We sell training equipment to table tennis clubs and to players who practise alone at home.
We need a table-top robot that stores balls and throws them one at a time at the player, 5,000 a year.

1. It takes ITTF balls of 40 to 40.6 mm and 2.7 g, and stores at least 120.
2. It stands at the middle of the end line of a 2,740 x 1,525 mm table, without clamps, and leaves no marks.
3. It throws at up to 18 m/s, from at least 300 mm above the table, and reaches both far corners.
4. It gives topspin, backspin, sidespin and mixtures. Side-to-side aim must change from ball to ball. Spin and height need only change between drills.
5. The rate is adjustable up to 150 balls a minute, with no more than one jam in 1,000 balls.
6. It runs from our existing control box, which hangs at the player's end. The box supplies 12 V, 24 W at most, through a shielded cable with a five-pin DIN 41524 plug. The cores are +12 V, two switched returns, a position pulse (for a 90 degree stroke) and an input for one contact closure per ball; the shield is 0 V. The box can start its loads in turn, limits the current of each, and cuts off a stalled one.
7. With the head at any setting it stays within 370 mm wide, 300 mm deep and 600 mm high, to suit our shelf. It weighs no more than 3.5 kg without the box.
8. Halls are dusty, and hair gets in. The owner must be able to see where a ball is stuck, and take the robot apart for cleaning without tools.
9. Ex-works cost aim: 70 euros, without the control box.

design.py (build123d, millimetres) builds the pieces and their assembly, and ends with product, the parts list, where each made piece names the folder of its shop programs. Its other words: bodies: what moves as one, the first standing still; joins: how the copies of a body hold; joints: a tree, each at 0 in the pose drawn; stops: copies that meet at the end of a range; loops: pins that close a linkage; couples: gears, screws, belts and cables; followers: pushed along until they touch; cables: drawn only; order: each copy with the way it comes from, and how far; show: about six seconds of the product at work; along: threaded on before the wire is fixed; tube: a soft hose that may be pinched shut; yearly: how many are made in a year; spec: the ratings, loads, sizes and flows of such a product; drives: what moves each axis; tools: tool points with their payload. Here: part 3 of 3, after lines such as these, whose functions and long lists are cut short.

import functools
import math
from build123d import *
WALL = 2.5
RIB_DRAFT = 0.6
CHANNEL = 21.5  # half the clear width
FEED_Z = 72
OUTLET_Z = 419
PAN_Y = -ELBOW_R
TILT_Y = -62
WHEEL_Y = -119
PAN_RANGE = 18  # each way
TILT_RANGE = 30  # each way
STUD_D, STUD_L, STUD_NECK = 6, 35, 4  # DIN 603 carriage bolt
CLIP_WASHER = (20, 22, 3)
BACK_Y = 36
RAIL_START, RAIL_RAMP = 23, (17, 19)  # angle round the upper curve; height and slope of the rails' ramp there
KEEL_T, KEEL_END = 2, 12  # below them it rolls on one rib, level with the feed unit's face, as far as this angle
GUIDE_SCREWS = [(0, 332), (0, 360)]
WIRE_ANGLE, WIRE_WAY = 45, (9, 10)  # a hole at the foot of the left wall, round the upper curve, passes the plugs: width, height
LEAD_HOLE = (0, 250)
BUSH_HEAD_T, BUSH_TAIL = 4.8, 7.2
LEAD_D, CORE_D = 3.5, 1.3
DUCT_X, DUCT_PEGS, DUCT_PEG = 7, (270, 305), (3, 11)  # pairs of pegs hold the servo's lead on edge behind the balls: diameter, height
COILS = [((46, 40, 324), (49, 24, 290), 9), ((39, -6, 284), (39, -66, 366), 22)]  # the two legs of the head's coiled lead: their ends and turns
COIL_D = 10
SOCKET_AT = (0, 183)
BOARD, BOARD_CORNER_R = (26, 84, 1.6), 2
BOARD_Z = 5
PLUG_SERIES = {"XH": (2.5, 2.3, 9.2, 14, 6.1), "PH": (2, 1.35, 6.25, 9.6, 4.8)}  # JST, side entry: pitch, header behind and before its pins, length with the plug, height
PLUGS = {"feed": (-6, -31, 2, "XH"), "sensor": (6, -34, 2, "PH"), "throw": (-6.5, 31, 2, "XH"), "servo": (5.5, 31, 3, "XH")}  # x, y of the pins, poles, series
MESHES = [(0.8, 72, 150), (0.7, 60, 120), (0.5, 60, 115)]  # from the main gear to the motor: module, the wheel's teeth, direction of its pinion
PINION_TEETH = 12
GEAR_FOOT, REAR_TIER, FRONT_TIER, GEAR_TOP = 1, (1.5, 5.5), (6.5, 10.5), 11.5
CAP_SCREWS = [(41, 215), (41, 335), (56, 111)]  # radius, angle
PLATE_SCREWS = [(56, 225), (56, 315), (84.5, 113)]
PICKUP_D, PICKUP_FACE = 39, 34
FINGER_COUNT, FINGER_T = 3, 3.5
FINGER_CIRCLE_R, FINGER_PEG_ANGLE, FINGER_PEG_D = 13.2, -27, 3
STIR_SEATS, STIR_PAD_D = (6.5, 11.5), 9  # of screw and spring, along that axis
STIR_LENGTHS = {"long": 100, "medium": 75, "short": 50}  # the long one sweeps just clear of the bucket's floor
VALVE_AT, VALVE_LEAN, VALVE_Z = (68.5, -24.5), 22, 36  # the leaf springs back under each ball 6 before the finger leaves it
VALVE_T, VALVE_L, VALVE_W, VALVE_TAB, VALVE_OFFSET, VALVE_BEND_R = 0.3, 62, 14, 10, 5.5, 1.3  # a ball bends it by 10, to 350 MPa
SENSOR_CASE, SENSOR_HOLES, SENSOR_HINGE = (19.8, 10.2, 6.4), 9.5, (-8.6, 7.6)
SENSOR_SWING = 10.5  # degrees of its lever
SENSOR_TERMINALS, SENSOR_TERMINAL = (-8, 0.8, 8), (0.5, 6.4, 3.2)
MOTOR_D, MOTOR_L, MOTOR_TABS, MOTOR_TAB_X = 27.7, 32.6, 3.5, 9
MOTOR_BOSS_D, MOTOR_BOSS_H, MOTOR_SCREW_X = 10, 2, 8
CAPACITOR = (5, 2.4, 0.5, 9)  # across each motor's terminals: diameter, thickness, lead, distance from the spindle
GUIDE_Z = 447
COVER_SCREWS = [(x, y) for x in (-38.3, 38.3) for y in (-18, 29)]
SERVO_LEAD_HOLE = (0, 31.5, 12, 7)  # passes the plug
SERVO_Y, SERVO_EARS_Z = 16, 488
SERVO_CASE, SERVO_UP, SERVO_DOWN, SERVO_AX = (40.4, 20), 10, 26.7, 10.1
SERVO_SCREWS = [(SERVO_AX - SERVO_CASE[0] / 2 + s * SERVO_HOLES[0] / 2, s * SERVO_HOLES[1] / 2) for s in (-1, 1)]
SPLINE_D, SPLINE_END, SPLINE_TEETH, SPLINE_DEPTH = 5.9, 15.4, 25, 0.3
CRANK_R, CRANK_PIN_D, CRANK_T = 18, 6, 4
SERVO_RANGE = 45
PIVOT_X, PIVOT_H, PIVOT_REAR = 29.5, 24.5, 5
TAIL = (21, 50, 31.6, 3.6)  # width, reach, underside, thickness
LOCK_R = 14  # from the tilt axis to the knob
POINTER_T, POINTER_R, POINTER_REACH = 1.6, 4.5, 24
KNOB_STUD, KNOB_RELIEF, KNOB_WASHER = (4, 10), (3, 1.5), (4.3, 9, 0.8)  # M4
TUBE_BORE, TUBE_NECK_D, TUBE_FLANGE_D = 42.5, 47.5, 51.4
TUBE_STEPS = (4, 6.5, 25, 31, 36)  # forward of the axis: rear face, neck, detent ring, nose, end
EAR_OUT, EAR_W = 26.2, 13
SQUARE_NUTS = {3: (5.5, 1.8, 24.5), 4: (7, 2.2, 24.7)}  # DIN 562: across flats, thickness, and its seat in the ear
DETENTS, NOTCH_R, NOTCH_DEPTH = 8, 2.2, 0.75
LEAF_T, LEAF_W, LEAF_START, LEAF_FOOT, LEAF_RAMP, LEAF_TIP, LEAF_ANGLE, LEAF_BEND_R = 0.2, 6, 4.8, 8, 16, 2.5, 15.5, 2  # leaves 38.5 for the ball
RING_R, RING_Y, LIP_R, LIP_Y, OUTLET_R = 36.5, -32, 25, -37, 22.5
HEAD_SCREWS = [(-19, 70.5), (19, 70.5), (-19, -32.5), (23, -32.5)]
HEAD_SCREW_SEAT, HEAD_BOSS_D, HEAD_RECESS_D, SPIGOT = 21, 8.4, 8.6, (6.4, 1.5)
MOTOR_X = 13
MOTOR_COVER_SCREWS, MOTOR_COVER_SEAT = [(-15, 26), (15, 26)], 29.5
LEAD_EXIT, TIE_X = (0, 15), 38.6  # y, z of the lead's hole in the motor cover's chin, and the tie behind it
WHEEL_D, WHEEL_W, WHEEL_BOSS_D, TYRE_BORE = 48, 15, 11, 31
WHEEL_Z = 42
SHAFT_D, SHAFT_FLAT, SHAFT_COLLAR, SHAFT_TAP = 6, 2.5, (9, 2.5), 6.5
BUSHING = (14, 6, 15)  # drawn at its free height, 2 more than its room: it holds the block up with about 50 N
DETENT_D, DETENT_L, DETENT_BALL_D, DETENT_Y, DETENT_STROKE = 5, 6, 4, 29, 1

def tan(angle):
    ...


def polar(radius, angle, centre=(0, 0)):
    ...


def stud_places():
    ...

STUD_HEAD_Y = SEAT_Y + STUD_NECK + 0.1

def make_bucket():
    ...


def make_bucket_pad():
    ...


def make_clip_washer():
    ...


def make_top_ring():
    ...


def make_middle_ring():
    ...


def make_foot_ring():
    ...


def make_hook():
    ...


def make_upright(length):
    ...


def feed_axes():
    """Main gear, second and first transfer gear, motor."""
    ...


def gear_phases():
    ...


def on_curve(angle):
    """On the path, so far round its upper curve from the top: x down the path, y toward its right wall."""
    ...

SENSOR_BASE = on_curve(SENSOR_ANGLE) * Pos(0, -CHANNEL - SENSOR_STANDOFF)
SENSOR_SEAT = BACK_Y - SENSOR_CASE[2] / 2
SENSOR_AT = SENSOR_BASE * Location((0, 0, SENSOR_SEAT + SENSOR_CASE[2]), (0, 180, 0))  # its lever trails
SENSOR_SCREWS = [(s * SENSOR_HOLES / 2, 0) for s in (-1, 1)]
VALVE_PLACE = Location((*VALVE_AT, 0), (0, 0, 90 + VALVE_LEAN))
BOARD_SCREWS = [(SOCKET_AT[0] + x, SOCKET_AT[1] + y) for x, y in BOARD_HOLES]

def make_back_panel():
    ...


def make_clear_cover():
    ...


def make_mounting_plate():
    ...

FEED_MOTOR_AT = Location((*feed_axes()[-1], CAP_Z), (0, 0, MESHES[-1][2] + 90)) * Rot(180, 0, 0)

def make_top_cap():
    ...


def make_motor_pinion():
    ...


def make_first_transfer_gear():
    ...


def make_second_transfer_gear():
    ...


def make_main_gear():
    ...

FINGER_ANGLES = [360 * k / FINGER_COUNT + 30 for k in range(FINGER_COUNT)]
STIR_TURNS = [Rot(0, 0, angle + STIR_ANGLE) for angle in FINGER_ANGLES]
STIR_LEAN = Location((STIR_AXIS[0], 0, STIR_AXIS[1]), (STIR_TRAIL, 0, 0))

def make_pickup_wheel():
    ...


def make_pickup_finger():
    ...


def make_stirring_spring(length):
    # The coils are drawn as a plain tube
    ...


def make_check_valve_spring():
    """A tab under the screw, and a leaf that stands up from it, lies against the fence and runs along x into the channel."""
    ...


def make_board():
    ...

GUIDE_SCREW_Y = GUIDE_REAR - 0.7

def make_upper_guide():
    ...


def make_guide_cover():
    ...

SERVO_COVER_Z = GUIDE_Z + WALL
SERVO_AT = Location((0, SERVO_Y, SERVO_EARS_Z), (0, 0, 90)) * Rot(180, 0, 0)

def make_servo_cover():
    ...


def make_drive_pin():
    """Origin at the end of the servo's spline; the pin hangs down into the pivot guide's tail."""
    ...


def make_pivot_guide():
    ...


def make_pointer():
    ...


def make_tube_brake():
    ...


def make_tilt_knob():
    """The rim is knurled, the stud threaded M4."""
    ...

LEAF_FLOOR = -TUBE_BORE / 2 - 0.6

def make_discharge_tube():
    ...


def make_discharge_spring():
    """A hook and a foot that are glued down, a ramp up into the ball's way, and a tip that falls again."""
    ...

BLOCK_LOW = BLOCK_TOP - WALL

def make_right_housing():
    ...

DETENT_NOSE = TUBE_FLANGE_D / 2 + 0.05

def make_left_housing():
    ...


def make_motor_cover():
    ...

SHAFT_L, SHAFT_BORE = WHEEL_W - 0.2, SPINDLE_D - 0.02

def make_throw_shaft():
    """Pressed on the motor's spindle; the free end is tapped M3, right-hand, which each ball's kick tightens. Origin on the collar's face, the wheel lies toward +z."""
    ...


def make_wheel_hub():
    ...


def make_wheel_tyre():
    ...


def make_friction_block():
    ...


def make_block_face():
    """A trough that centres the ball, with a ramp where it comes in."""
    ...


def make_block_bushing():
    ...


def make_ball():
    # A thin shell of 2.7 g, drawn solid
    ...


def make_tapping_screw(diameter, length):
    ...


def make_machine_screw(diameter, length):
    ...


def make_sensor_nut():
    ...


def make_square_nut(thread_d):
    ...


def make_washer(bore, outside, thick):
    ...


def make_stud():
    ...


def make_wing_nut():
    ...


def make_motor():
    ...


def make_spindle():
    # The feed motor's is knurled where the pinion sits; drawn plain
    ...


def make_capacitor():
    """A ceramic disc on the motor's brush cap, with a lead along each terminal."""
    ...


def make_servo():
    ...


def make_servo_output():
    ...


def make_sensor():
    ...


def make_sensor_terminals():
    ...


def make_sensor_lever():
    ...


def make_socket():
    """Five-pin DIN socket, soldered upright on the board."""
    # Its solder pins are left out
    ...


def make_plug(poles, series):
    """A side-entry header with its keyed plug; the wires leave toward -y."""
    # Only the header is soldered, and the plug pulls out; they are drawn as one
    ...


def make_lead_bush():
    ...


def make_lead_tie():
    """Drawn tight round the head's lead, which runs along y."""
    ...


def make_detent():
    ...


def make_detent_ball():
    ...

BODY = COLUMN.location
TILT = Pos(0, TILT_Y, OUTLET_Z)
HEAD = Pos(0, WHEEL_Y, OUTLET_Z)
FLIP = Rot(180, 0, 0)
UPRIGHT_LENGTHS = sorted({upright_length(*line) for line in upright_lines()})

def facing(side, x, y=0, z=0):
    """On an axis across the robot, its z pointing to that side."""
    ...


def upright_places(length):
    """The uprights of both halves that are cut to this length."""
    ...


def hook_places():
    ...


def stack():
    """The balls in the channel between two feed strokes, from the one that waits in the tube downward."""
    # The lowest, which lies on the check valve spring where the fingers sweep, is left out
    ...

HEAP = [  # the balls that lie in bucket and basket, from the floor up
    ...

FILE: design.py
    (-126.2, 38, 235.6), (-55.5, -147.6, 240.1), (-60.2, -74.9, 240.3), (-126.3, -79.1, 241.9), (58.8, -58.1, 242.3), (128.8, -120.1, 244), (64.8, -109, 244.1),
    (23, -153.1, 244.5), (-89.4, -48.1, 246.9), (-102.1, -135.8, 247.5), (58, 19.9, 248.9), (-58.4, -17.7, 249.1), (130.6, -58.1, 252.2), (97.7, 14.5, 251.4),
    (26.1, -79.5, 251.7), (-96.3, -5.2, 253.7), (100.6, -93.4, 253.9), (52.9, -19.6, 253.9), (103, -29, 254), (-69.8, -113.2, 255.1), (61.6, -149.5, 255.1),
    (-85, 38.4, 255.4), (-130.9, -25.4, 261.1), (5.2, -46.6, 261.3), (-26.9, -70.7, 262.4), (30.3, -117.9, 262.5), (-32.1, -124.4, 263), (-135.9, -120.8, 263.3),
    (-94.3, -83.2, 265.8), (-3, -100, 275.9), (74.1, -44.8, 276.9), (-97.3, -119, 283.7), (-49.3, -95.4, 284.7), (-131, 20, 275.2), (133, -97, 277.2),
    (-58, -58, 296.2), (0, -64, 297),
]


if __name__ == "__main__":
    stud, clip_washer, wing_nut, hook, finger, ball, brake = make_stud(), make_clip_washer(), make_wing_nut(), make_hook(), make_pickup_finger(), make_ball(), make_tube_brake()
    pivot_nut, sensor_nut, sensor_screw, short_screw, capacitor = make_square_nut(3), make_sensor_nut(), make_machine_screw(2, 12), make_machine_screw(3, 6), make_capacitor()
    motor, spindle = make_motor(), make_spindle()
    case_screw, long_screw, head_screw, servo_screw = (make_tapping_screw(*size) for size in ((2.9, 9.5), (2.9, 13), (4.2, 32), (3.5, 13)))
    motor_screw, spring_screw = make_machine_screw(2.5, 5), make_tapping_screw(4.2, 16)
    upright = {length: make_upright(length) for length in UPRIGHT_LENGTHS}
    gears = [BODY * Location((*at, 0), (0, 0, phase)) for at, phase in zip(feed_axes(), gear_phases())]
    board = BODY * Pos(*SOCKET_AT, BOARD_Z)

    plugs = {name: board * Location((x, y, BOARD[2]), (0, 0, 180 * (y > 0))) * make_plug(*kind) for name, (x, y, *kind) in PLUGS.items()}
    feed_motor, throw_motor = BODY * FEED_MOTOR_AT, HEAD * facing(-1, MOTOR_X, 0, WHEEL_Z)
    stirrers = [BODY * turn * STIR_LEAN for turn in STIR_TURNS]
    valve = BODY * VALVE_PLACE * Pos(0, 0, VALVE_Z)
    spline = Pos(0, SERVO_Y, SERVO_EARS_Z - SPLINE_END)
    wheel = HEAD * facing(-1, 0, 0, WHEEL_Z)
    assembly = Compound(children=[
        Location() * make_bucket(),  # Bucket-1
        Location() * make_bucket_pad(),  # Bucket pad-1
        *[Location((x, STUD_HEAD_Y, z), (-90, 0, 0)) * stud for x, z in stud_places()],  # Stud
        *[BODY * Pos(x, z - FEED_Z, WALL) * clip_washer for x, z in stud_places()],  # Clip washer
        *[BODY * Pos(x, z - FEED_Z, WALL + CLIP_WASHER[2]) * Rot(0, 0, 90) * wing_nut for x, z in stud_places()],  # Wing nut
        Location() * make_foot_ring(),  # Foot ring-1
        Location() * make_middle_ring(),  # Middle ring-1
        Location() * make_top_ring(),  # Top ring-1
        *[place * upright[92] for place in upright_places(92)],  # Upright 92
        *[place * upright[96] for place in upright_places(96)],  # Upright 96
        *[place * upright[105] for place in upright_places(105)],  # Upright 105
        *[place * upright[114] for place in upright_places(114)],  # Upright 114
        *[place * upright[123] for place in upright_places(123)],  # Upright 123
        *[place * upright[131] for place in upright_places(131)],  # Upright 131
        *[place * upright[135] for place in upright_places(135)],  # Upright 135
        *[place * upright[140] for place in upright_places(140)],  # Upright 140
        *[place * upright[144] for place in upright_places(144)],  # Upright 144
        *[place * upright[149] for place in upright_places(149)],  # Upright 149
        *[place * upright[154] for place in upright_places(154)],  # Upright 154
        *[place * upright[158] for place in upright_places(158)],  # Upright 158
        *[place * upright[161] for place in upright_places(161)],  # Upright 161
        *[place * hook for place in hook_places()],  # Hook
        BODY * make_back_panel(),  # Back panel-1
        BODY * make_clear_cover(),  # Clear cover-1
        BODY * make_mounting_plate(),  # Mounting plate-1
        BODY * make_top_cap(),  # Top cap-1
        *[BODY * Pos(*polar(*at), -WALL) * FLIP * case_screw for at in CAP_SCREWS],  # Cap screw
        *[BODY * Pos(*polar(*at), -WALL) * FLIP * case_screw for at in PLATE_SCREWS],  # Plate screw
        feed_motor * motor,  # Feed motor-1
        feed_motor * spindle,  # Feed spindle-1
        *[place * Pos(s * MOTOR_SCREW_X, 0, WALL) * motor_screw for place in (feed_motor, throw_motor) for s in (-1, 1)],  # Motor screw
        *[place * Pos(0, 0, -MOTOR_L - CAPACITOR[1] / 2) * capacitor for place in (feed_motor, throw_motor)],  # Motor capacitor
        gears[3] * Pos(0, 0, FRONT_TIER[0] - 0.5) * make_motor_pinion(),  # Motor pinion-1
        gears[2] * make_first_transfer_gear(),  # First transfer gear-1
        gears[1] * make_second_transfer_gear(),  # Second transfer gear-1
        gears[0] * make_main_gear(),  # Main gear-1
        BODY * make_pickup_wheel(),  # Pickup wheel-1
        *[BODY * Rot(0, 0, angle) * Pos(0, 0, PICKUP_FACE) * finger for angle in FINGER_ANGLES],  # Pickup finger
        *[BODY * Pos(*polar(FINGER_CIRCLE_R, angle), PICKUP_FACE + FINGER_T) * case_screw for angle in FINGER_ANGLES],  # Finger screw
        stirrers[2] * Pos(0, 0, STIR_SEATS[1]) * make_stirring_spring(STIR_LENGTHS["long"]),  # Long spring-1
        stirrers[1] * Pos(0, 0, STIR_SEATS[1]) * make_stirring_spring(STIR_LENGTHS["medium"]),  # Medium spring-1
        stirrers[0] * Pos(0, 0, STIR_SEATS[1]) * make_stirring_spring(STIR_LENGTHS["short"]),  # Short spring-1
        *[place * Pos(0, 0, STIR_SEATS[0]) * FLIP * spring_screw for place in stirrers],  # Spring screw
        BODY * Pos(0, 0, PICKUP_FACE + 0.3) * make_washer(3.2, 12, 1),  # Pickup washer-1
        BODY * Pos(0, 0, PICKUP_FACE + 1.3) * case_screw,  # Pickup screw-1
        valve * make_check_valve_spring(),  # Check valve spring-1
        valve * Pos(0, 0, VALVE_T) * case_screw,  # Valve screw-1
        BODY * SENSOR_AT * make_sensor(),  # Ball sensor-1
        BODY * SENSOR_AT * make_sensor_lever(),  # Sensor lever-1
        BODY * SENSOR_AT * make_sensor_terminals(),  # Sensor terminals-1
        *[BODY * SENSOR_BASE * Pos(*at, SENSOR_SEAT - WALL) * FLIP * sensor_screw for at in SENSOR_SCREWS],  # Sensor screw
        *[BODY * SENSOR_BASE * Pos(*at, SENSOR_SEAT + SENSOR_CASE[2]) * sensor_nut for at in SENSOR_SCREWS],  # Sensor nut
        board * make_board(),  # Connector board-1
        board * Rot(0, 180, 0) * make_socket(),  # DIN socket-1
        *[plugs[name] for name in ("feed", "throw")],  # Lead plug
        plugs["sensor"],  # Sensor plug-1
        plugs["servo"],  # Servo plug-1
        *[BODY * Pos(*at, BOARD_Z + BOARD[2]) * case_screw for at in BOARD_SCREWS],  # Board screw
        BODY * Pos(*LEAD_HOLE) * Rot(0, 180, 0) * make_lead_bush(),  # Lead bush-1
        Pos(0, 0, GUIDE_Z) * make_upper_guide(),  # Upper guide-1
        *[BODY * Pos(*at, BACK_Y - GUIDE_SCREW_Y) * FLIP * case_screw for at in GUIDE_SCREWS],  # Guide screw
        Pos(0, 0, GUIDE_Z) * make_guide_cover(),  # Guide cover-1
        Pos(0, 0, SERVO_COVER_Z) * make_servo_cover(),  # Servo cover-1
        *[Pos(*at, SERVO_COVER_Z + WALL) * long_screw for at in COVER_SCREWS],  # Cover screw
        SERVO_AT * make_servo(),  # Servo-1
        SERVO_AT * make_servo_output(),  # Servo output-1
        *[SERVO_AT * Pos(*at, WALL) * servo_screw for at in SERVO_SCREWS],  # Servo screw
        spline * make_drive_pin(),  # Drive pin-1
        spline * Pos(0, 0, -2) * FLIP * short_screw,  # Drive pin screw-1
        Pos(0, PAN_Y, OUTLET_Z) * make_pivot_guide(),  # Pivot guide-1
        TILT * make_discharge_tube(),  # Discharge tube-1
        TILT * Location((0, -LEAF_START, LEAF_FLOOR + (LEAF_START - TUBE_STEPS[0]) * tan(RIB_DRAFT)), (-RIB_DRAFT, 0, -90)) * make_discharge_spring(),  # Discharge spring-1
        *[TILT * facing(s, s * EAR_OUT) * brake for s in (-1, 1)],  # Tube brake
        *[TILT * facing(-s, s * SQUARE_NUTS[3][2]) * pivot_nut for s in (-1, 1)],  # Pivot nut
        TILT * facing(-1, -PIVOT_X) * make_machine_screw(3, 8),  # Left pivot screw-1
        TILT * facing(1, PIVOT_X + POINTER_T) * make_machine_screw(3, 10),  # Right pivot screw-1
        TILT * facing(1, PIVOT_X) * make_pointer(),  # Pointer-1
        TILT * facing(-1, SQUARE_NUTS[4][2], LOCK_R) * make_square_nut(4),  # Lock nut-1
        TILT * facing(1, PIVOT_X + POINTER_T, LOCK_R) * make_washer(*KNOB_WASHER),  # Knob washer-1
        TILT * facing(1, PIVOT_X + POINTER_T + KNOB_WASHER[2], LOCK_R) * make_tilt_knob(),  # Tilt knob-1
        HEAD * make_right_housing(),  # Right housing-1
        HEAD * make_left_housing(),  # Left housing-1
        *[HEAD * facing(1, HEAD_SCREW_SEAT, *at) * head_screw for at in HEAD_SCREWS],  # Head screw
        HEAD * make_motor_cover(),  # Motor cover-1
        *[HEAD * facing(-1, MOTOR_COVER_SEAT, *at) * long_screw for at in MOTOR_COVER_SCREWS],  # Motor cover screw
        HEAD * facing(1, TIE_X, *LEAD_EXIT) * Rot(-90, 0, 0) * Rot(0, 90, 0) * make_lead_tie(),  # Lead tie-1
        throw_motor * motor,  # Throw motor-1
        throw_motor * spindle,  # Throw spindle-1
        wheel * Pos(0, 0, -WHEEL_W / 2) * make_throw_shaft(),  # Throw shaft-1
        wheel * make_wheel_hub(),  # Wheel hub-1
        wheel * make_wheel_tyre(),  # Wheel tyre-1
        wheel * Pos(0, 0, WHEEL_W / 2) * make_washer(3.2, 7, 0.5),  # Wheel washer-1
        wheel * Pos(0, 0, WHEEL_W / 2 + 0.5) * short_screw,  # Wheel screw-1
        HEAD * make_friction_block(),  # Friction block-1
        HEAD * make_block_face(),  # Block face-1
        HEAD * Pos(0, 0, BLOCK_LOW + 0.8 - BUSHING[2]) * make_block_bushing(),  # Block bushing-1
        HEAD * facing(1, -DETENT_NOSE, DETENT_Y) * make_detent(),  # Detent-1
        HEAD * Pos(-TUBE_FLANGE_D / 2 + 0.2 + NOTCH_DEPTH - DETENT_BALL_D / 2, DETENT_Y, 0) * make_detent_ball(),  # Detent ball-1
        *[Pos(*at) * ball for at in stack() + HEAP],  # Ball
    ])


# ---------------------------------------------------------------- Product

def copies(name, count):
    return [f"{name}-{k + 1}" for k in range(count)]


def made(names, material, finish, **more):
    return {name: {"folder": name.lower().replace(" ", "_"), "material": material, "finish": finish, **more} for name in names.split(", ")}


def bought(names, what, **more):
    return {name: {"bought": what, **more} for name in names.split(", ")}


def on_column(x, y, z):
    return list((BODY * Pos(x, y, z)).position)


def on_head(x, y, z):
    return [x, WHEEL_Y + y, OUTLET_Z + z]


def put(names, way=None, travel=None, **more):
    return {"put": [names] if isinstance(names, str) else names, **({"from": way, "travel": travel} if way else {}), **more}


def thread(male, diameter, pitch, start, end):
    return {"male": male, "d": diameter, "pitch": pitch, "from": start, "to": end}


def hinge(name, on, moves, at, axis, **more):
    return {"name": name, "type": "hinge", "on": on, "moves": moves, "at": list(at), "axis": axis, **more}


def cable(diameter, colour, *points):
    """Through points (body, place, direction); where a direction is left out, it is taken from the neighbours."""
    places = [Vector(point[1]) for point in points]
    ways = [Vector(point[2]) if point[2:] else (places[k + 1] - places[k]).normalized() + (places[k] - places[k - 1]).normalized() for k, point in enumerate(points)]
    return {"d": diameter, "finish": f"{colour} rubber", "through": [[point[0], list(place), list(way.normalized())] for point, place, way in zip(points, places, ways)]}


def in_column(*places):
    return [("frame", on_column(*place)) for place in places]


def plug_end(name, pole):
    x, y, poles, series = PLUGS[name]
    pitch, behind, _, length, height = PLUG_SERIES[series]
    return "frame", on_column(SOCKET_AT[0] + x + (pole - (poles - 1) / 2) * pitch, SOCKET_AT[1] + y + math.copysign(length - behind, y), BOARD_Z + BOARD[2] + height / 2), DOWN if y > 0 else UP


def through_wall(lane):
    """Through the hole at the foot of the left wall, then up the channel's floor beside the middle rib."""
    across, z = 2 * (lane % 2) - 1, 4.5 + 3 * (lane // 2)
    spots = [(WIRE_ANGLE, across, -CHANNEL - 7), (WIRE_ANGLE, across, 3 - CHANNEL), *((angle, 0, across - 7) for angle in (WIRE_ANGLE - 9, RAIL_START, KEEL_END))]
    return in_column(*((on_curve(angle) * Pos(x, y, z)).position for angle, x, y in spots))


def feed_core(pole):
    tag = (FEED_MOTOR_AT * Pos((2 * pole - 1) * MOTOR_TAB_X, 1.4, -MOTOR_L - 2)).position
    way = in_column((-46 - 4 * pole, 72 + 2 * pole, 44), (-33, 68 + 2 * pole, 26), (-15, 63 - 2 * pole, 9))
    return [("frame", on_column(*tag), UP), *way, *through_wall(pole), plug_end("feed", 1 - pole)]


def sensor_core(pole):
    tag = (SENSOR_AT * Pos(SENSOR_TERMINALS[pole], -8.5, (SENSOR_CASE[2] + SENSOR_TERMINAL[2]) / 2)).position
    way = in_column((tag.X + pole, tag.Y - 2, 25), (-20, 67 - pole, 15 - pole))
    return [("frame", on_column(*tag), REAR), *way, *through_wall(2 + pole), plug_end("sensor", 1 - pole)]


def servo_core(pole):
    """Down behind the servo, through the guide cover, and along the duct between the rails."""
    x, inlet = (pole - 1) * CORE_D, (SERVO_AT * Pos(SERVO_AX, 0, 4 - SERVO_DOWN)).position
    duct = [(DUCT_X + x, GUIDE_SCREWS[1][1], 7), *((DUCT_X, y, 7 + x) for y in DUCT_PEGS[::-1]), (DUCT_X + x, LEAD_HOLE[1] - 5, 7)]
    way = [(x - 1.5, 34.5, inlet.Z - 9), (x - 1.5, 34.5, SERVO_EARS_Z - 8), (x + 2, SERVO_LEAD_HOLE[1], GUIDE_Z), *(on_column(*place) for place in duct)]
    return [("frame", inlet + (x, 0, 0), REAR), *(("frame", place, DOWN) for place in way), plug_end("servo", pole)]


def coil(start, end, turns):
    axis, length = Plane(start, z_dir=Vector(end) - Vector(start)), math.dist(start, end)
    helix = Edge.make_helix(length / turns, length, COIL_D / 2).moved(axis.location)
    return [("frame", helix @ (k / 4 / turns), helix % (k / 4 / turns)) for k in range(4 * turns + 1)]


def head_lead():
    """From the bush round the column's right side, down and up its coil, and in a free loop to the motor cover."""
    behind = [("frame", on_column(*LEAD_HOLE, z), REAR) for z in (BUSH_TAIL, -5)] + [("frame", (13, 53, 325), RIGHT), ("frame", (32, 51, 329))]
    coils = [*coil(*COILS[0]), ("frame", (45, 9, 281), FRONT), *coil(*COILS[1])]
    loop = [("head", on_head(54, 18, -34)), ("head", on_head(59, 7, -6)), *(("head", on_head(x, *LEAD_EXIT), LEFT) for x in (47, TIE_X - 1.5))]
    return behind + coils + loop


def throw_cores(pole):
    side = 2 * pole - 1
    to_plug = [("frame", on_column(side * 0.7, LEAD_HOLE[1], BUSH_TAIL), FRONT), ("frame", on_column(side * 0.7 - 1, LEAD_HOLE[1] - 6, 12), DOWN), plug_end("throw", pole)]
    to_motor = [("head", on_head(TIE_X - 1.5, side * 0.7, LEAD_EXIT[1]), [-1, 0, 1]), ("head", on_head(35.2, side * 1.5, 19), UP), ("head", on_head(39, side * 4, 24.5)), ("head", on_head(47, side * 8, 29)), ("head", on_head(MOTOR_X + MOTOR_L + 2, side * MOTOR_TAB_X, WHEEL_Z - 1.4), UP)]
    return to_plug, to_motor


UP, DOWN, FRONT, REAR, LEFT, RIGHT = [0, 0, 1], [0, 0, -1], [0, -1, 0], [0, 1, 0], [-1, 0, 0], [1, 0, 0]
BLACK, COATED = "#1c1a1b plastic", "black paint"
UPRIGHTS = [copy for length in UPRIGHT_LENGTHS for copy in copies(f"Upright {length}", len(upright_places(length)))]
RINGS = ["Foot ring-1", "Middle ring-1", "Top ring-1"]
STIRRERS = ["Short spring-1", "Medium spring-1", "Long spring-1"]
STIR_WAYS = [Plane(BODY * turn * STIR_LEAN).z_dir for turn in STIR_TURNS]
BALLS = copies("Ball", len(stack()) + len(HEAP))
STACK, HEAPED, POUR_Z = BALLS[:-len(HEAP)], dict(zip(BALLS[-len(HEAP):], HEAP)), 340
FEED_RATIOS = [-teeth / PINION_TEETH for _, teeth, _ in MESHES]
FEED_MOTOR, THROW_MOTOR = "brushed DC motor 365, 12 V, 9500 rpm, 0.006 N m, knurled spindle", "brushed DC motor 365, 12 V, 18000 rpm, 0.006 N m"
MOTOR_THREADS = [thread(False, 2.5, 0.45, [s * MOTOR_SCREW_X, 0, 0], [s * MOTOR_SCREW_X, 0, -3.5]) for s in (-1, 1)]
SERVO, SENSOR, DETENT = "hobby servo standard 40 g, plastic gears, 0.4 N m", "subminiature microswitch with lever, roller, 20 x 10, 5 A, solder", "ball plunger, plain brass sleeve 5 x 6, 4.5 to 9 N"

product = {
    "name": "Table tennis robot with ball bucket",
    "yearly": 5000,
    "pieces": {
        **made("Bucket, Clip washer, Back panel, Top cap, Pickup wheel, Guide cover, Servo cover", "ABS", BLACK),
        **made("Pointer, Motor cover, Friction block", "ABS", BLACK),
        **made("Upper guide, Pivot guide, Discharge tube, Right housing, Left housing", "ABS", "clear"),  # a stuck ball shows
        **made("Mounting plate", "PA6", BLACK),
        **made("Foot ring, Middle ring, Top ring", "mild steel S235", COATED, set=True),
        **made(", ".join(["Hook", *(f"Upright {length}" for length in UPRIGHT_LENGTHS)]), "mild steel S235", COATED),
        **made("Long spring, Medium spring, Short spring", "stainless steel 304", "stainless steel"),
        **made("Bucket pad", "foam", "black foam"),
        **made("Clear cover", "PC", "clear"),
        **made("Motor pinion", "PA6", "white plastic"),
        **made("First transfer gear", "acetal (POM)", "yellow plastic"),
        **made("Second transfer gear", "acetal (POM)", "green plastic"),
        **made("Main gear", "acetal (POM)", "white plastic"),
        **made("Pickup finger", "PA6", "white plastic"),
        **made("Check valve spring", "stainless spring steel 301", "stainless steel", flexible=True),
        **made("Discharge spring", "stainless spring steel 301", "stainless steel", flexible=True),
        **made("Connector board", "FR4", "green"),
        **made("Drive pin", "acetal (POM)", "white plastic"),
        **made("Tube brake", "rubber NBR", "black rubber"),
        **made("Tilt knob", "brass C360", "brass", threads=[thread(True, KNOB_STUD[0], 0.7, [0, 0, -KNOB_STUD[1]], [0, 0, -KNOB_RELIEF[1]])]),
        **made("Throw shaft", "brass C360", "brass", threads=[thread(False, 3, 0.5, [0, 0, SHAFT_L], [0, 0, SHAFT_L - SHAFT_TAP])]),
        **made("Wheel hub", "PA6", "white plastic"),
        **made("Wheel tyre", "rubber NR", "black rubber"),
        **made("Block face", "rubber NR", "black rubber"),
        **made("Block bushing", "rubber NR", "black rubber"),
        **bought("Cap screw, Plate screw, Finger screw, Valve screw, Board screw, Guide screw", "TAPPING 2.9x9.5"),
        **bought("Cover screw, Motor cover screw", "TAPPING 2.9x13"),
        **bought("Spring screw", "TAPPING 4.2x16"),
        **bought("Servo screw", "TAPPING 3.5x13"),
        **bought("Sensor screw", "ISO7045 M2x12 with locking patch"),
        **bought("Sensor nut", "ISO4032 M2"),
        **bought("Head screw", "TAPPING 4.2x32", finish="blackened steel"),
        **bought("Motor screw", "ISO7045 M2.5x5 with locking patch"),
        **bought("Drive pin screw, Wheel screw", "ISO7045 M3x6 with locking patch"),
        **bought("Left pivot screw", "ISO7045 M3x8 with locking patch"),
        **bought("Right pivot screw", "ISO7045 M3x10 with locking patch"),
        **bought("Pivot nut", "square nut M3, DIN 562, zinc plated", material="zinc steel", finish="zinc steel", grams=0.33, threads=[thread(False, 3, 0.5, [0, 0, 0], [0, 0, SQUARE_NUTS[3][1]])]),
        **bought("Lock nut", "square nut M4, DIN 562, zinc plated", material="zinc steel", finish="zinc steel", grams=0.64, threads=[thread(False, 4, 0.7, [0, 0, 0], [0, 0, SQUARE_NUTS[4][1]])]),
        **bought("Knob washer", "ISO7089 M4"),
        **bought("Wheel washer", "ISO7089 M3"),
        **bought("Wing nut", "DIN315 M6"),
        **bought("Stud", "carriage bolt M6 x 35, DIN 603, class 4.6, zinc plated", material="zinc steel", finish="zinc steel", grams=10, threads=[thread(True, STUD_D, 1, [0, 0, -STUD_L], [0, 0, -17])]),
        **bought("Pickup washer", "large washer 3.2 x 12 x 1", material="zinc steel", finish="zinc steel", grams=0.8),
        # The pickup screw's thread is left-hand, which a thread's sizes don't say
        **bought("Pickup screw", "pan head tapping screw 2.9 x 9.5, left-hand", material="zinc steel", finish="zinc steel", grams=0.8, threads=[thread(True, 2.9, -1.3, [0, 0, 0], [0, 0, -9.5])]),
        **bought("Feed motor", FEED_MOTOR, material="steel", finish="zinc steel", grams=57, threads=MOTOR_THREADS),
        **bought("Feed spindle", FEED_MOTOR, material="steel", finish="steel", grams=1.5),
        **bought("Throw motor", THROW_MOTOR, material="steel", finish="zinc steel", grams=57, threads=MOTOR_THREADS),
        **bought("Throw spindle", THROW_MOTOR, material="steel", finish="steel", grams=1.5),
        **bought("Motor capacitor", "ceramic disc capacitor 100 nF 50 V, tinned leads", material="tinned copper", finish="#c8781e plastic", grams=0.2),
        **bought("Servo", SERVO, material="pa6, glass-filled", finish="black plastic", grams=38.8),
        **bought("Servo output", SERVO, material="brass", finish="brass", grams=1.2, threads=[thread(False, 3, 0.5, [0, 0, SPLINE_END], [0, 0, SPLINE_END - 4.8])]),
        **bought("Ball sensor", SENSOR, material="pbt", finish="black plastic", grams=1.3),
        **bought("Sensor lever", SENSOR, material="stainless steel 301", finish="stainless steel", grams=0.25),
        **bought("Sensor terminals", SENSOR, material="brass", finish="silver-plated", grams=0.28),
        **bought("DIN socket", "DIN 41524 socket, 5 pins, upright, for boards, 4 A a pin", material="pbt", finish="black plastic", grams=5),
        **bought("Lead plug", "JST XH connector, 2 poles, side entry, with its plug, 3 A", material="pa6", finish="white plastic", grams=0.5),
        **bought("Sensor plug", "JST PH connector, 2 poles, side entry, with its plug, 2 A", material="pa6", finish="white plastic", grams=0.25),
        **bought("Servo plug", "JST XH connector, 3 poles, side entry, with its plug, 3 A", material="pa6", finish="white plastic", grams=0.7),
        **bought("Lead bush", "strain relief bushing, hole 8 x 7.3, round cord 3.8", material="pa6", finish="black plastic", grams=0.54),
        **bought("Lead tie", "cable tie 2.5 x 100, nylon, 80 N", material="pa66", finish="white plastic", grams=0.3),
        **bought("Detent", DETENT, material="brass", finish="brass", grams=0.5),
        **bought("Detent ball", DETENT, material="hardened steel", finish="steel", grams=0.26),
        **bought("Ball", "table tennis ball 40", material="ABS", finish="#ffa516 plastic", grams=2.7, prop=True),
    },
    "bodies": {
        "frame": ["Bucket-1"],
        "pickup wheel": ["Main gear-1", "Pickup wheel-1", *copies("Pickup finger", FINGER_COUNT), *copies("Finger screw", FINGER_COUNT), *STIRRERS, *copies("Spring screw", 3)],
        "second gear": ["Second transfer gear-1"],
        "first gear": ["First transfer gear-1"],
        "feed rotor": ["Feed spindle-1", "Motor pinion-1"],
        "drive pin": ["Servo output-1", "Drive pin-1", "Drive pin screw-1"],
        "pivot guide": ["Pivot guide-1"],
        "tube": ["Discharge tube-1", "Discharge spring-1", *copies("Tube brake", 2), *copies("Pivot nut", 2), "Left pivot screw-1", "Right pivot screw-1", "Pointer-1", "Lock nut-1", "Knob washer-1", "Tilt knob-1", STACK[0]],
        "head": ["Right housing-1", "Left housing-1", *copies("Head screw", 4), "Motor cover-1", *copies("Motor cover screw", 2), "Throw motor-1", "Motor capacitor-2", "Motor screw-3", "Motor screw-4", "Friction block-1", "Block face-1", "Block bushing-1", "Detent-1", "Lead tie-1"],
        "sensor lever": ["Sensor lever-1"],
        "detent ball": ["Detent ball-1"],
        "throw wheel": ["Throw spindle-1", "Throw shaft-1", "Wheel hub-1", "Wheel tyre-1", "Wheel washer-1", "Wheel screw-1"],
    },
    "joins": [
        *([wire, ring, "weld"] for wire in UPRIGHTS for ring in RINGS),  # resistance welds at the crossings; each ring's own ends are butt-welded too
        *([hook, RINGS[0], "weld"] for hook in copies("Hook", 4)),
        [RINGS[0], "Bucket-1", "snap"],
        ["Bucket pad-1", "Bucket-1", "glue"],
        ["Clear cover-1", "Back panel-1", "snap"],
        ["Lead bush-1", "Back panel-1", "snap"],
        ["Motor pinion-1", "Feed spindle-1", "press"],
        *([part, "Connector board-1", "solder"] for part in ("DIN socket-1", *copies("Lead plug", 2), "Sensor plug-1", "Servo plug-1")),
        ["Discharge spring-1", "Discharge tube-1", "glue"],
        *([brake, "Discharge tube-1", "glue"] for brake in copies("Tube brake", 2)),
        ["Motor capacitor-1", "Feed motor-1", "solder"],
        ["Motor capacitor-2", "Throw motor-1", "solder"],
        ["Throw shaft-1", "Throw spindle-1", "press"],
        ["Wheel tyre-1", "Wheel hub-1", "overmould"],
        ["Block face-1", "Friction block-1", "glue"],
        ["Block bushing-1", "Friction block-1", "press"],
    ],
    "joints": [
        hinge("feed", "frame", "pickup wheel", on_column(0, 0, 0), FRONT),
        *(hinge(name, "frame", name, on_column(*at, 0), FRONT) for name, at in zip(("second gear", "first gear", "feed rotor"), feed_axes()[1:])),
        hinge("ball sensor", "frame", "sensor lever", (BODY * SENSOR_AT * Pos(*SENSOR_HINGE)).position, FRONT, range=[0, SENSOR_SWING], holds_by="load"),
        hinge("pan", "frame", "pivot guide", (0, PAN_Y, OUTLET_Z), UP, range=[-PAN_RANGE, PAN_RANGE]),
        hinge("servo", "frame", "drive pin", (0, SERVO_Y, SERVO_EARS_Z), UP, range=[-SERVO_RANGE - 1, SERVO_RANGE + 1]),
        hinge("tilt", "pivot guide", "tube", (0, TILT_Y, OUTLET_Z), LEFT, range=[-TILT_RANGE, TILT_RANGE], holds_by=["Tube brake-2", "Pivot guide-1"]),
        hinge("spin", "tube", "head", (0, TILT_Y, OUTLET_Z), FRONT, range=[-180, 180], holds_by=["Detent ball-1", "Discharge tube-1"]),
        {"name": "detent", "type": "slide", "on": "head", "moves": "detent ball", "at": on_head(-DETENT_NOSE, DETENT_Y, 0), "axis": LEFT, "range": [0, DETENT_STROKE]},
        hinge("throw", "head", "throw wheel", on_head(0, 0, WHEEL_Z), LEFT),
    ],
    "stops": [{"joint": "tilt", "at": end, "between": ["Discharge tube-1", "Pivot guide-1"]} for end in (-TILT_RANGE, TILT_RANGE)],
    "loops": [{"between": ["pivot guide", "drive pin"], "type": "slot", "at": [0, SERVO_Y - CRANK_R, OUTLET_Z + TAIL[2] + TAIL[3] / 2], "axis": UP, "along": REAR}],
    "couples": [
        {"follows": "second gear", "drive": "feed", "ratio": FEED_RATIOS[0], "between": ["Second transfer gear-1", "Main gear-1"]},
        {"follows": "first gear", "drive": "second gear", "ratio": FEED_RATIOS[1], "between": ["First transfer gear-1", "Second transfer gear-1"]},
        {"follows": "feed rotor", "drive": "first gear", "ratio": FEED_RATIOS[2], "between": ["Motor pinion-1", "First transfer gear-1"]},
    ],
    "followers": [{"joint": "detent", "between": ["Detent ball-1", "Discharge tube-1"], "toward": -1}],
    "drives": [
        {"joint": "feed", "by": ["Feed motor-1", "Feed spindle-1"], "rated": 0.65, "peak": 0.95, "speed": 340},
        {"joint": "pan", "by": ["Servo-1", "Servo output-1"], "rated": 0.2, "peak": 0.6, "speed": 105},
        {"joint": "throw", "by": ["Throw motor-1", "Throw spindle-1"], "rated": 0.006, "peak": 0.011, "speed": 108000},
    ],
    "tools": [{"on": "Right housing-1", "at": on_head(0, LIP_Y, 0), "payload_kg": 0.0027}],
    # Supply: one rail, 12 V, limited to 2 A, from the double-insulated mains adapter through the control box, which stands apart; it comes in at the DIN socket:
    #   pin 1 +12 V, pin 2 feed motor return, pin 3 servo pulse, pin 4 throw motor return, pin 5 ball sensor, shell 0 V.
    # The 5 V rail, 1 A, comes from the step-down converter on the connector board and feeds the servo and the sensor's pull-up.
    # Feed motor: 0.3 A, cut off at the jam limit of 0.9 A; low-side PWM switch in the box, diode on the board, capacitor at the terminals; two cores from the feed plug.
    # Throw motor: 0.8 A at 170 balls a minute, 2 A at the start; switch, diode and capacitor likewise; the coiled lead from the throw plug.
    #   Stalled, it is cut off by the box after 3 s, and by the board's PTC fuse (holds 1.1 A, trips at 1.95 A).
    # The box shares out the 2 A: it runs the wheel up alone, before feed and servo start. Play takes 0.8 + 0.3 + 0.4 (servo) = 1.5 A;
    #   while the feed takes over 0.7 A, the wheel is held to 0.6 A, so the most is 0.6 + 0.9 + 0.4 = 1.9 A.
    # Servo: 5 V, 0.85 A and 0.33 N m stalled; its driver and potentiometer are inside it; the flat three-core lead from the servo plug; its pulse is filtered on the board.
    # Ball sensor: closes pin 5 to 0 V; two cores from the sensor plug. The box's stop key opens both motor switches and ends the servo pulse.
    "cables": [
        *(cable(CORE_D, colour, *route) for pole, colour in enumerate(("red", "black")) for route in (feed_core(pole), *throw_cores(pole))),
        *(cable(CORE_D, "white", *sensor_core(pole)) for pole in range(2)),
        *(cable(CORE_D, colour, *servo_core(pole)) for pole, colour in enumerate(("orange", "red", "brown"))),
        cable(LEAD_D, "black", *head_lead()),
    ],
    # The user pours all the balls in, and the robot feeds them up the column; here those of the stack are laid in their places
    "order": [
        {"group": "basket", "steps": [put(UPRIGHTS), put(RINGS[2], DOWN, 170), put(RINGS[1], DOWN, 140), put(RINGS[0], DOWN, 20), put(["Hook-1", "Hook-3"], RIGHT, 20), put(["Hook-2", "Hook-4"], LEFT, 20)]},
        {"group": "feed motor", "steps": [put("Top cap-1"), put(["Feed motor-1", "Feed spindle-1"], FRONT, 20), put(copies("Motor screw", 2), REAR, 25), put("Motor pinion-1", REAR, 20), put("Motor capacitor-1", FRONT, 10)]},
        {"group": "feed unit", "steps": [put("Mounting plate-1"), put("Second transfer gear-1", FRONT, 40), put("First transfer gear-1", FRONT, 40), put("Main gear-1", FRONT, 40), put("@feed motor", FRONT, 40), put(copies("Cap screw", 3), REAR, 15)]},
        {"group": "pickup", "steps": [put("Pickup wheel-1"), put(copies("Pickup finger", FINGER_COUNT), FRONT, 15), put(copies("Finger screw", FINGER_COUNT), FRONT, 15),
            *(step for spring, screw, way in zip(STIRRERS, copies("Spring screw", 3), STIR_WAYS) for step in (put(spring, list(way), 15), put(screw, list(-way), 40)))]},
        {"group": "board", "steps": [put("Connector board-1"), put("DIN socket-1", REAR, 10), put([*copies("Lead plug", 2), "Sensor plug-1", "Servo plug-1"], FRONT, 10)]},
        {"group": "wheel", "steps": [put("Wheel hub-1"), put("Wheel tyre-1", RIGHT, 20)]},  # the tyre is pressed and cured round the hub
        {"group": "block", "steps": [put("Friction block-1"), put("Block face-1", UP, 10), put("Block bushing-1", DOWN, 12)]},
        {"group": "left half", "steps": [put("Left housing-1"), put(["Detent-1", "Detent ball-1"], RIGHT, 40)]},
        # The shaft is pressed on the bare motor, with the spindle's rear end on an anvil, until a pin in the ram stops on the spindle's tip
        {"group": "throw motor", "steps": [put(["Throw motor-1", "Throw spindle-1"]), put("Throw shaft-1", LEFT, 20), put("Motor capacitor-2", RIGHT, 10)]},
        {"group": "right half", "steps": [
            put("Right housing-1"), put("@throw motor", RIGHT, 55), put(["Motor screw-3", "Motor screw-4"], LEFT, 20), put("Lead tie-1", in_place="tied"), put("Motor cover-1", RIGHT, 30), put(copies("Motor cover screw", 2), LEFT, 50),
            put("@wheel", LEFT, 25), put("Wheel washer-1", LEFT, 10), put("Wheel screw-1", LEFT, 10), put("@block", LEFT, 30)]},
        {"group": "tube", "steps": [put("Discharge tube-1"), put("Discharge spring-1", REAR, 60), put(copies("Pivot nut", 2), REAR, 30), put("Lock nut-1", REAR, 15), put("Tube brake-1", LEFT, 10), put("Tube brake-2", RIGHT, 10)]},
        {"group": "head", "steps": [
            put("Pivot guide-1"), put("@tube", FRONT, 40), put("Pointer-1", RIGHT, 15), put("Left pivot screw-1", LEFT, 15), put("Right pivot screw-1", RIGHT, 15),
            put("Knob washer-1", RIGHT, 15), put("Tilt knob-1", RIGHT, 15), put("@right half", RIGHT, 60), put("@left half", LEFT, 60), put(copies("Head screw", 4), RIGHT, 45)]},
        {"group": "servo", "steps": [put("Servo cover-1"), put(["Servo-1", "Servo output-1"], DOWN, 70), put(copies("Servo screw", 2), DOWN, 55), put("Drive pin-1", DOWN, 30), put("Drive pin screw-1", DOWN, 30)]},

        {"group": "body", "steps": [
            put("Back panel-1"), put("@feed unit", REAR, 55), put(copies("Plate screw", 3), REAR, 15), put("@pickup", FRONT, 35), put("Pickup washer-1", FRONT, 105), put("Pickup screw-1", FRONT, 115),
            put("Check valve spring-1", FRONT, 20), put("Valve screw-1", FRONT, 30), put(["Ball sensor-1", "Sensor lever-1", "Sensor terminals-1"], FRONT, 20), put(copies("Sensor screw", 2), REAR, 60), put(copies("Sensor nut", 2), FRONT, 15),
            put("@board", FRONT, 60), put(copies("Board screw", 2), FRONT, 50), put("Upper guide-1", path=[[0, 0.7, 0], [0, 0, 70]]), put(copies("Guide screw", 2), REAR, 15), put("Guide cover-1", UP, 65),
            # The column is still open: the head's contacts pass the bush's hole and are clipped into their plug, the servo's lead is laid in the duct, and both are plugged in
            put("@head", UP, 100), put("Lead bush-1", REAR, 15), put("@servo", UP, 30), put(copies("Cover screw", 4), UP, 80),
            put(STACK[2], path=[[0, 0, -40], [0, -170, 0]]), *(put(ball, FRONT, 170) for ball in STACK[3:]), put("Clear cover-1", path=[[0, -40, 0], [0, 0, -3], [0, -15, 0], [0, 0, -11], [0, -145, 0]])]},
        put("Bucket-1"), put("Bucket pad-1", DOWN, 10), put("@basket", FRONT, 260), put("@body", UP, 340), put(copies("Stud", 2), REAR, 40), put(copies("Clip washer", 2), FRONT, 20), put(copies("Wing nut", 2), FRONT, 20),
        put(STACK[1], path=[list(Vector(0, PAN_Y, OUTLET_Z) - stack()[1]), [0, -150, 0]]), put(STACK[0], FRONT, 110),
        *(put(ball, path=[[0, 0, POUR_Z - z], [0, -210 - y, 0]]) for ball, (x, y, z) in HEAPED.items()),
    ],
    "show": [
        {"move": {"tilt": 15}, "seconds": 0.7},
        {"move": {"spin": 90}, "seconds": 0.7},
        {"move": {"pan": -PAN_RANGE, "feed": 120, "throw": 1800}, "seconds": 0.8, "steady": True},
        {"move": {"pan": PAN_RANGE, "feed": 360, "throw": 5400}, "seconds": 1.4, "steady": True},
        {"move": {"tilt": -15, "spin": 0}, "seconds": 0.9},
        {"move": {"pan": -PAN_RANGE, "feed": 600, "throw": 9000}, "seconds": 1.4, "steady": True},
        {"move": {"pan": 0, "tilt": 0, "feed": 720, "throw": 10800}, "seconds": 0.7, "steady": True},
    ],
    "spec": {"size": [330, None, 530], "grams": 2800, "volts": 12, "watts": 24},
}
